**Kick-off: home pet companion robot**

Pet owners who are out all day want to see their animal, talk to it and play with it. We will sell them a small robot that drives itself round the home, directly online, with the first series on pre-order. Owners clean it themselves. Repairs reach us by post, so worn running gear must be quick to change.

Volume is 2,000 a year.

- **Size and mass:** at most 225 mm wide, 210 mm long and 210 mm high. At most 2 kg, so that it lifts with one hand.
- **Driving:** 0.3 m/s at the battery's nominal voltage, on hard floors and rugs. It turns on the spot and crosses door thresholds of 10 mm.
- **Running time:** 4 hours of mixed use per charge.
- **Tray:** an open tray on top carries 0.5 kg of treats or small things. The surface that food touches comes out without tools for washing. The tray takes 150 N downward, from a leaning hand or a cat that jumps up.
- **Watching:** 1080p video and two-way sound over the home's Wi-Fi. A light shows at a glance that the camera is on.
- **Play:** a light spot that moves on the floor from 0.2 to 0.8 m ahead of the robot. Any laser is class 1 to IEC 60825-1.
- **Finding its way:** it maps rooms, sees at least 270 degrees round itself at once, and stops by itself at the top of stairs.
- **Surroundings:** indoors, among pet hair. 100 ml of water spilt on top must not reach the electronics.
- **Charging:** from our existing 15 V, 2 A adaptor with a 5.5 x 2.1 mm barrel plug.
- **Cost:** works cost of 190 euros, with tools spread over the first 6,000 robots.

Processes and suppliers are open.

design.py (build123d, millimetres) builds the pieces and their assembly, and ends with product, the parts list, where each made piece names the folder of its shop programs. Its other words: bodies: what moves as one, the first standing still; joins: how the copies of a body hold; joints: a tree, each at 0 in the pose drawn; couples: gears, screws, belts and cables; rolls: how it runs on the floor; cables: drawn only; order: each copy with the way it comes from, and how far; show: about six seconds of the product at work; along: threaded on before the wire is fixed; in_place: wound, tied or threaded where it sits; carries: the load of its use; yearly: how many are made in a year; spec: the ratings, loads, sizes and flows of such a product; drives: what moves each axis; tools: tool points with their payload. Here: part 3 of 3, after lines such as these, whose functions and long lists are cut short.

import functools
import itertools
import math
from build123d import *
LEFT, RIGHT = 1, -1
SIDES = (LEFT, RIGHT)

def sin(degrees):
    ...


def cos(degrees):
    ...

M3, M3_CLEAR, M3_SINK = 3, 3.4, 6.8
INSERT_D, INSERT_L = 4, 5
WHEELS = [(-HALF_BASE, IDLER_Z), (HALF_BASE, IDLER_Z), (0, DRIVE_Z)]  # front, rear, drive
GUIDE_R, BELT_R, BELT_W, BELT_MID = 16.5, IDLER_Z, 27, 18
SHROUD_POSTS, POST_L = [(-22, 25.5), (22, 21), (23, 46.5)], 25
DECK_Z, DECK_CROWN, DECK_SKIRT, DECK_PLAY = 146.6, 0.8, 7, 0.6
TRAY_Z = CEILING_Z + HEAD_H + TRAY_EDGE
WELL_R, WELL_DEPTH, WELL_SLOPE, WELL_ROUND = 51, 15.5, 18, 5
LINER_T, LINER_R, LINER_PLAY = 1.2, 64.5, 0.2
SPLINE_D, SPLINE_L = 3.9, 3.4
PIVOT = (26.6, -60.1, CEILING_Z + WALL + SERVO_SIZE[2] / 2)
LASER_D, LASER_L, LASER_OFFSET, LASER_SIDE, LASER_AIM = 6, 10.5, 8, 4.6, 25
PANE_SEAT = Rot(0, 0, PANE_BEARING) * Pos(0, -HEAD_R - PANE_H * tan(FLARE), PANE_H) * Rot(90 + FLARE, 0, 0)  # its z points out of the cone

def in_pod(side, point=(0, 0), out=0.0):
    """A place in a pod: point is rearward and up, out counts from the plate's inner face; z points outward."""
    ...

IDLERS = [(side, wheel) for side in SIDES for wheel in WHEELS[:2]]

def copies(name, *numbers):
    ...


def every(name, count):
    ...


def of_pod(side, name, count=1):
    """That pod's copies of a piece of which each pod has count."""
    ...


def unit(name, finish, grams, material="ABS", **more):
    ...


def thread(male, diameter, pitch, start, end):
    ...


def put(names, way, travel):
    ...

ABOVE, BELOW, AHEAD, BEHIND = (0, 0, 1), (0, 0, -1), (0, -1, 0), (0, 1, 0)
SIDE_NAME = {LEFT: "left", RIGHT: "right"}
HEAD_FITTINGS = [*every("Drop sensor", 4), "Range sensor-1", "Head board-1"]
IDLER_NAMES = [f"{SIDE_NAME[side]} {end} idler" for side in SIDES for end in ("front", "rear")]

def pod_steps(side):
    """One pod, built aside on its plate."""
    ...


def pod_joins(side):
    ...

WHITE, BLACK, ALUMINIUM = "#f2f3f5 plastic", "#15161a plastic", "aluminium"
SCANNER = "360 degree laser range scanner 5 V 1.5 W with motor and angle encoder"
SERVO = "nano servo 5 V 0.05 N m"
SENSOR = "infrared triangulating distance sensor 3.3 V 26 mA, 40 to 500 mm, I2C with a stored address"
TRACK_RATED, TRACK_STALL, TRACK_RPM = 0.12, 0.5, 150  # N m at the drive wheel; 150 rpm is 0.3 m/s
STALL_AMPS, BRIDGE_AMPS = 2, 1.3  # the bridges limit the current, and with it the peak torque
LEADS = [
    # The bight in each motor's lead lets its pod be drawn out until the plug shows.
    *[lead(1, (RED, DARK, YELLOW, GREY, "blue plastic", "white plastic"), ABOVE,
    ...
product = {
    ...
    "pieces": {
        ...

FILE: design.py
        "Scanner base": unit(SCANNER, BLACK, 85),
        "Scanner turret": unit(SCANNER, "#26282e plastic", 35),
        "Camera": unit("USB camera module 1080p 5 V 0.8 W with M8 wide-angle lens and supply pads", "#1b1d30 plastic", 7),
        "Lens window": unit("coated glass window 9.4 x 0.8", "#30345a glass", 0.14, "glass"),
        "Servo": unit(SERVO, "blue plastic", 2.6),
        "Servo spline": unit(SERVO, "white plastic", 0.1, "acetal (POM)", threads=[thread(False, 1.6, 0.35, (0, 0, SPLINE_L), (0, 0, SPLINE_L - 4))]),
        "Laser": unit("laser diode module 650 nm class 1, 5 V 20 mA", "brass", 1.2, "brass"),
        "Range sensor": unit(SENSOR, BLACK, 0.9),
        "Drop sensor": unit(SENSOR, BLACK, 0.9),
        "Deck seal": unit("self-adhesive closed-cell EPDM foam cord 3 mm", "black foam", 1.2, "foam"),
        "Speaker": unit("waterproof speaker 28 mm 8 ohm 2 W with adhesive gasket", "zinc steel", 7, "steel"),
        "Microphone": unit("waterproof electret microphone 6 mm with adhesive gasket", ALUMINIUM, 0.3, "aluminium"),
        "Aerial": unit("self-adhesive Wi-Fi aerial 2.4 GHz", BLACK, 0.5, "PET"),
        "Power switch": {"bought": "SWITCH rocker"},
        "Charging socket": {"bought": "JACK 5.5x2.1"},
        "Socket nut": {"bought": "ISO4035 M8x1"},
        "Shroud post": unit("aluminium hexagon standoff M3 x 25 + 5, male and female", ALUMINIUM, 1.4, "aluminium", threads=[thread(False, M3, 0.5, (0, 0, 0), (0, 0, 7)), thread(True, M3, 0.5, (0, 0, POST_L), (0, 0, POST_L + INSERT_L))]),
        "Shroud insert": {"bought": "INSERT M3x5"},
        "Clinch nut": {"bought": "CLINCH M3"},
        "Pod nut": {"bought": "CLINCH M3"},
        "Grommet": unit("rubber grommet strip for 2 mm sheet", "black rubber", 1, "rubber"),
        "Board standoff": {"bought": "STANDOFF M3x8"},
        "Computer standoff": {"bought": "STANDOFF M2.5x8"},
        "Axle clip": {"bought": "DIN6799 3.2"},
        "Rear axle washer": unit("wide washer ISO 7093 M3", "stainless steel", 0.35, "stainless steel"),
        # The screws of the pods come with a locking patch on their threads.
        **{name: {"bought": size, "finish": "zinc steel"} for size, names in {
            "ISO10642 M3x8": ("Front axle screw", "Shroud screw"), "ISO10642 M3x10": ("Mount screw",),
            "ISO7380 M3x8": ("Rear axle screw",), "ISO4762 M3x10": ("Motor screw",), "ISO4762 M3x16": ("Pod screw",), "ISO4026 M3x8": ("Hub screw",),
            "ISO7045 M3x6": ("Board screw",), "ISO7045 M3x8": ("Carrier screw", "Post screw"), "ISO7045 M3x12": ("Pillar screw",),
            "ISO7045 M2.5x6": ("Computer screw",), "ISO7045 M1.6x4": ("Horn screw",), "TAPPING 2.9x13": ("Bowl screw",),
            "TAPPING 2.9x9.5": ("Scanner screw", "Tray screw"), "TAPPING 2.2x6.5": ("Camera screw",)}.items() for name in names},
    },
    "bodies": {
        "frame": ["Bowl-1"],
        **{f"{SIDE_NAME[side]} drive": [copy for name in ("Drive wheel", "Drive hub", "Hub screw", "Gearmotor shaft", "Drive bearing inner") for copy in of_pod(side, name)] for side in SIDES},
        **{name: [f"Idler-{n}", f"Hub cap-{n}", *copies("Idler bearing outer", 2 * n - 1, 2 * n)] for n, name in enumerate(IDLER_NAMES, 1)},
        "turret": ["Scanner turret-1"],
        "pointer": ["Servo spline-1", "Laser holder-1", "Horn screw-1", "Laser-1"],
    },
    "joins": [
        *pod_joins(LEFT), *pod_joins(RIGHT),
        *[[ring, f"Idler-{n}", "press"] for n in range(1, 5) for ring in copies("Idler bearing outer", 2 * n - 1, 2 * n)],
        *[[f"Hub cap-{n}", f"Idler-{n}", "snap"] for n in range(1, 5)],
        *[[nut, "Chassis-1", "press"] for nut in every("Clinch nut", 4) + every("Pod nut", 4)],
        ["Grommet-1", "Board carrier-1", "snap"],
        *[[standoff, "Board carrier-1", "press"] for standoff in every("Board standoff", 4) + every("Computer standoff", 4)],
        *[[pad, "Board carrier-1", "glue"] for pad in every("Battery pad", 2)],
        *[[part, "Deck-1", "glue"] for part in ("Speaker-1", "Microphone-1", "Aerial-1", "Deck seal-1")],
        *[[part, "Head shell-1", "glue"] for part in HEAD_FITTINGS + ["Laser window-1"]],
        ["Power switch-1", "Bowl-1", "snap"], ["Camera face-1", "Camera housing-1", "glue"], ["Lens window-1", "Lens baffle-1", "glue"], ["Lens baffle-1", "Light ring-1", "glue"],
        ["Light ring-1", "Camera housing-1", "glue"], ["Light board-1", "Light ring-1", "glue"],
        ["Laser-1", "Laser holder-1", "glue"], ["Tray liner-1", "Top tray-1", "rests"],
    ],
    "joints": [
        *[{"name": f"{SIDE_NAME[side]} track", "type": "hinge", "on": "frame", "moves": f"{SIDE_NAME[side]} drive", "at": in_pod(side, WHEELS[2], BELT_MID).position, "axis": [1, 0, 0]} for side in SIDES],
        *[{"name": name, "type": "hinge", "on": "frame", "moves": name, "at": in_pod(side, wheel, BELT_MID).position, "axis": [1, 0, 0]} for name, (side, wheel) in zip(IDLER_NAMES, IDLERS)],
        {"name": "scan", "type": "hinge", "on": "frame", "moves": "turret", "at": [0, 0, DECK_Z], "axis": [0, 0, 1]},
        {"name": "laser tilt", "type": "hinge", "on": "frame", "moves": "pointer", "at": PIVOT, "axis": [1, 0, 0], "range": [10 - LASER_AIM, 45 - LASER_AIM]},  # 10 to 45 degrees down
    ],
    "couples": [{"follows": name, "drive": f"{SIDE_NAME[side]} track", "between": [f"Idler-{n}", *of_pod(side, "Drive wheel")], "belt": of_pod(side, "Belt")[0]}
                for n, (name, (side, _)) in enumerate(zip(IDLER_NAMES, IDLERS), 1)],
    "drives": [
        *[{"joint": f"{SIDE_NAME[side]} track", "by": of_pod(side, "Gearmotor") + of_pod(side, "Gearmotor shaft"), "rated": TRACK_RATED, "peak": TRACK_STALL * BRIDGE_AMPS / STALL_AMPS, "speed": 6 * TRACK_RPM} for side in SIDES],
        {"joint": "scan", "by": ["Scanner base-1", "Scanner turret-1"], "rated": 0.005, "peak": 0.01, "speed": 2160},
        {"joint": "laser tilt", "by": ["Servo-1", "Servo spline-1"], "rated": 0.02, "peak": 0.05, "speed": 600},
    ],
    "tools": [{"on": "Tray liner-1", "at": [0, 0, TRAY_Z - WELL_DEPTH + LINER_T], "payload_kg": 0.5}],
    "carries": [{"on": ["Tray liner-1"], "newtons": 5}],
    "rolls": {"along": AHEAD, "wheels": [[name, f"Idler-{n}"] for n, name in enumerate(IDLER_NAMES, 1)], "driven_by": IDLER_NAMES[0]},
    "cables": [wire for wires in LEADS for wire in wires],
    "order": [
        {"put": ["Bowl-1"]},
        put("Charging socket-1", BEHIND, 35), {"put": ["Socket nut-1"], "path": [[0, -16, 0], [0, 0, 90]]}, put("Power switch-1", BEHIND, 40),
        {"group": "chassis", "steps": [{"put": ["Chassis-1"]}, put(every("Clinch nut", 4), BELOW, 55), put(every("Pod nut", 4), ABOVE, 10)]},
        put("@chassis", ABOVE, 110), put(every("Battery cradle", 2), ABOVE, 110), put(every("Bowl screw", 4), ABOVE, 120),
        *pod_steps(LEFT), *pod_steps(RIGHT),
        put("@left pod", (1, 0, 0), 95), put("@right pod", (-1, 0, 0), 95), put(every("Pod screw", 4), BELOW, 20),
        put(every("Battery pack", 2), ABOVE, 105),
        {"group": "carrier", "steps": [{"put": ["Board carrier-1"]}, put(every("Board standoff", 4) + every("Computer standoff", 4), BELOW, 15),
                                       put(every("Battery pad", 2), BELOW, 10), put(every("Deck post", 4), ABOVE, 15), put(every("Post screw", 4), BELOW, 15),
                                       {"put": ["Grommet-1"], "in_place": "wound"},  # laid round the slot's edge
                                       put(["Control board-1", "Computer-1"], ABOVE, 60), put(every("Board screw", 4) + every("Computer screw", 4), ABOVE, 65)]},
        put("@carrier", ABOVE, 70), put(every("Carrier screw", 4), ABOVE, 70),
        {"group": "deck", "steps": [{"put": ["Deck-1"]}, put(["Speaker-1", "Microphone-1", "Aerial-1"], BELOW, 20),
                                    put(["Scanner base-1", "Scanner turret-1"], BELOW, 35), put(every("Scanner screw", 4), BELOW, 30),
                                    {"put": ["Deck seal-1"], "in_place": "wound"}]},
        put("@deck", ABOVE, 35),  # it is plugged in beside the bowl, and the head's two leads are drawn up through its collars
        put("Scanner ring-1", ABOVE, 20),
        {"group": "head", "steps": [{"put": ["Head shell-1"]}, {"put": ["Laser window-1"], "path": [list(-4 * Plane(PANE_SEAT).z_dir), [0, 0, 25]]}, put(HEAD_FITTINGS, ABOVE, 25)]},
        put("@head", ABOVE, 25), put(every("Pillar screw", 4), ABOVE, 45),
        {"group": "camera", "steps": [{"put": ["Camera housing-1"]}, put("Camera face-1", AHEAD, 10), put("Light ring-1", BEHIND, 25), put("Lens baffle-1", BEHIND, 25), put("Lens window-1", AHEAD, 10),
                                      put("Light board-1", BEHIND, 25), put("Camera-1", BEHIND, 25), put(every("Camera screw", 2), BEHIND, 15)]},
        {"group": "laser", "steps": [{"put": ["Servo-1", "Servo spline-1"]}, put("Laser holder-1", (-1, 0, 0), 10), put("Horn screw-1", (-1, 0, 0), 15),
                                     put("Laser-1", (0, -cos(LASER_AIM), -sin(LASER_AIM)), 15)]},
        put("@camera", ABOVE, 25), put("@laser", ABOVE, 25),  # all that lies in the head is plugged in from above
        put("Top tray-1", ABOVE, 25), put(every("Tray screw", 4), ABOVE, 30), put("Tray liner-1", ABOVE, 25),
    ],
    "show": [
        {"light": True, "move": {"scan": 720}, "seconds": 1},
        {"move": {"left track": 720, "right track": 720, "scan": 2160}, "seconds": 2},
        {"move": {"laser tilt": 20, "scan": 2880}, "seconds": 0.8},
        {"move": {"laser tilt": -15, "scan": 3600}, "seconds": 0.8},
        {"move": {"left track": 0, "right track": 0, "laser tilt": 0, "scan": 5040}, "seconds": 2},
    ],
    "spec": {"size": [202, 181, 184], "grams": 1500, "volts": 7.4, "watts": 9, "run_hours": 4,
             "loads": [{"on": "Tray liner-1", "newtons": 150, "way": BELOW},  # a hand that leans on it, or a cat that jumps up
                       *[{"joint": f"{SIDE_NAME[side]} track", "newton_metres": TRACK_STALL} for side in SIDES]]},
}
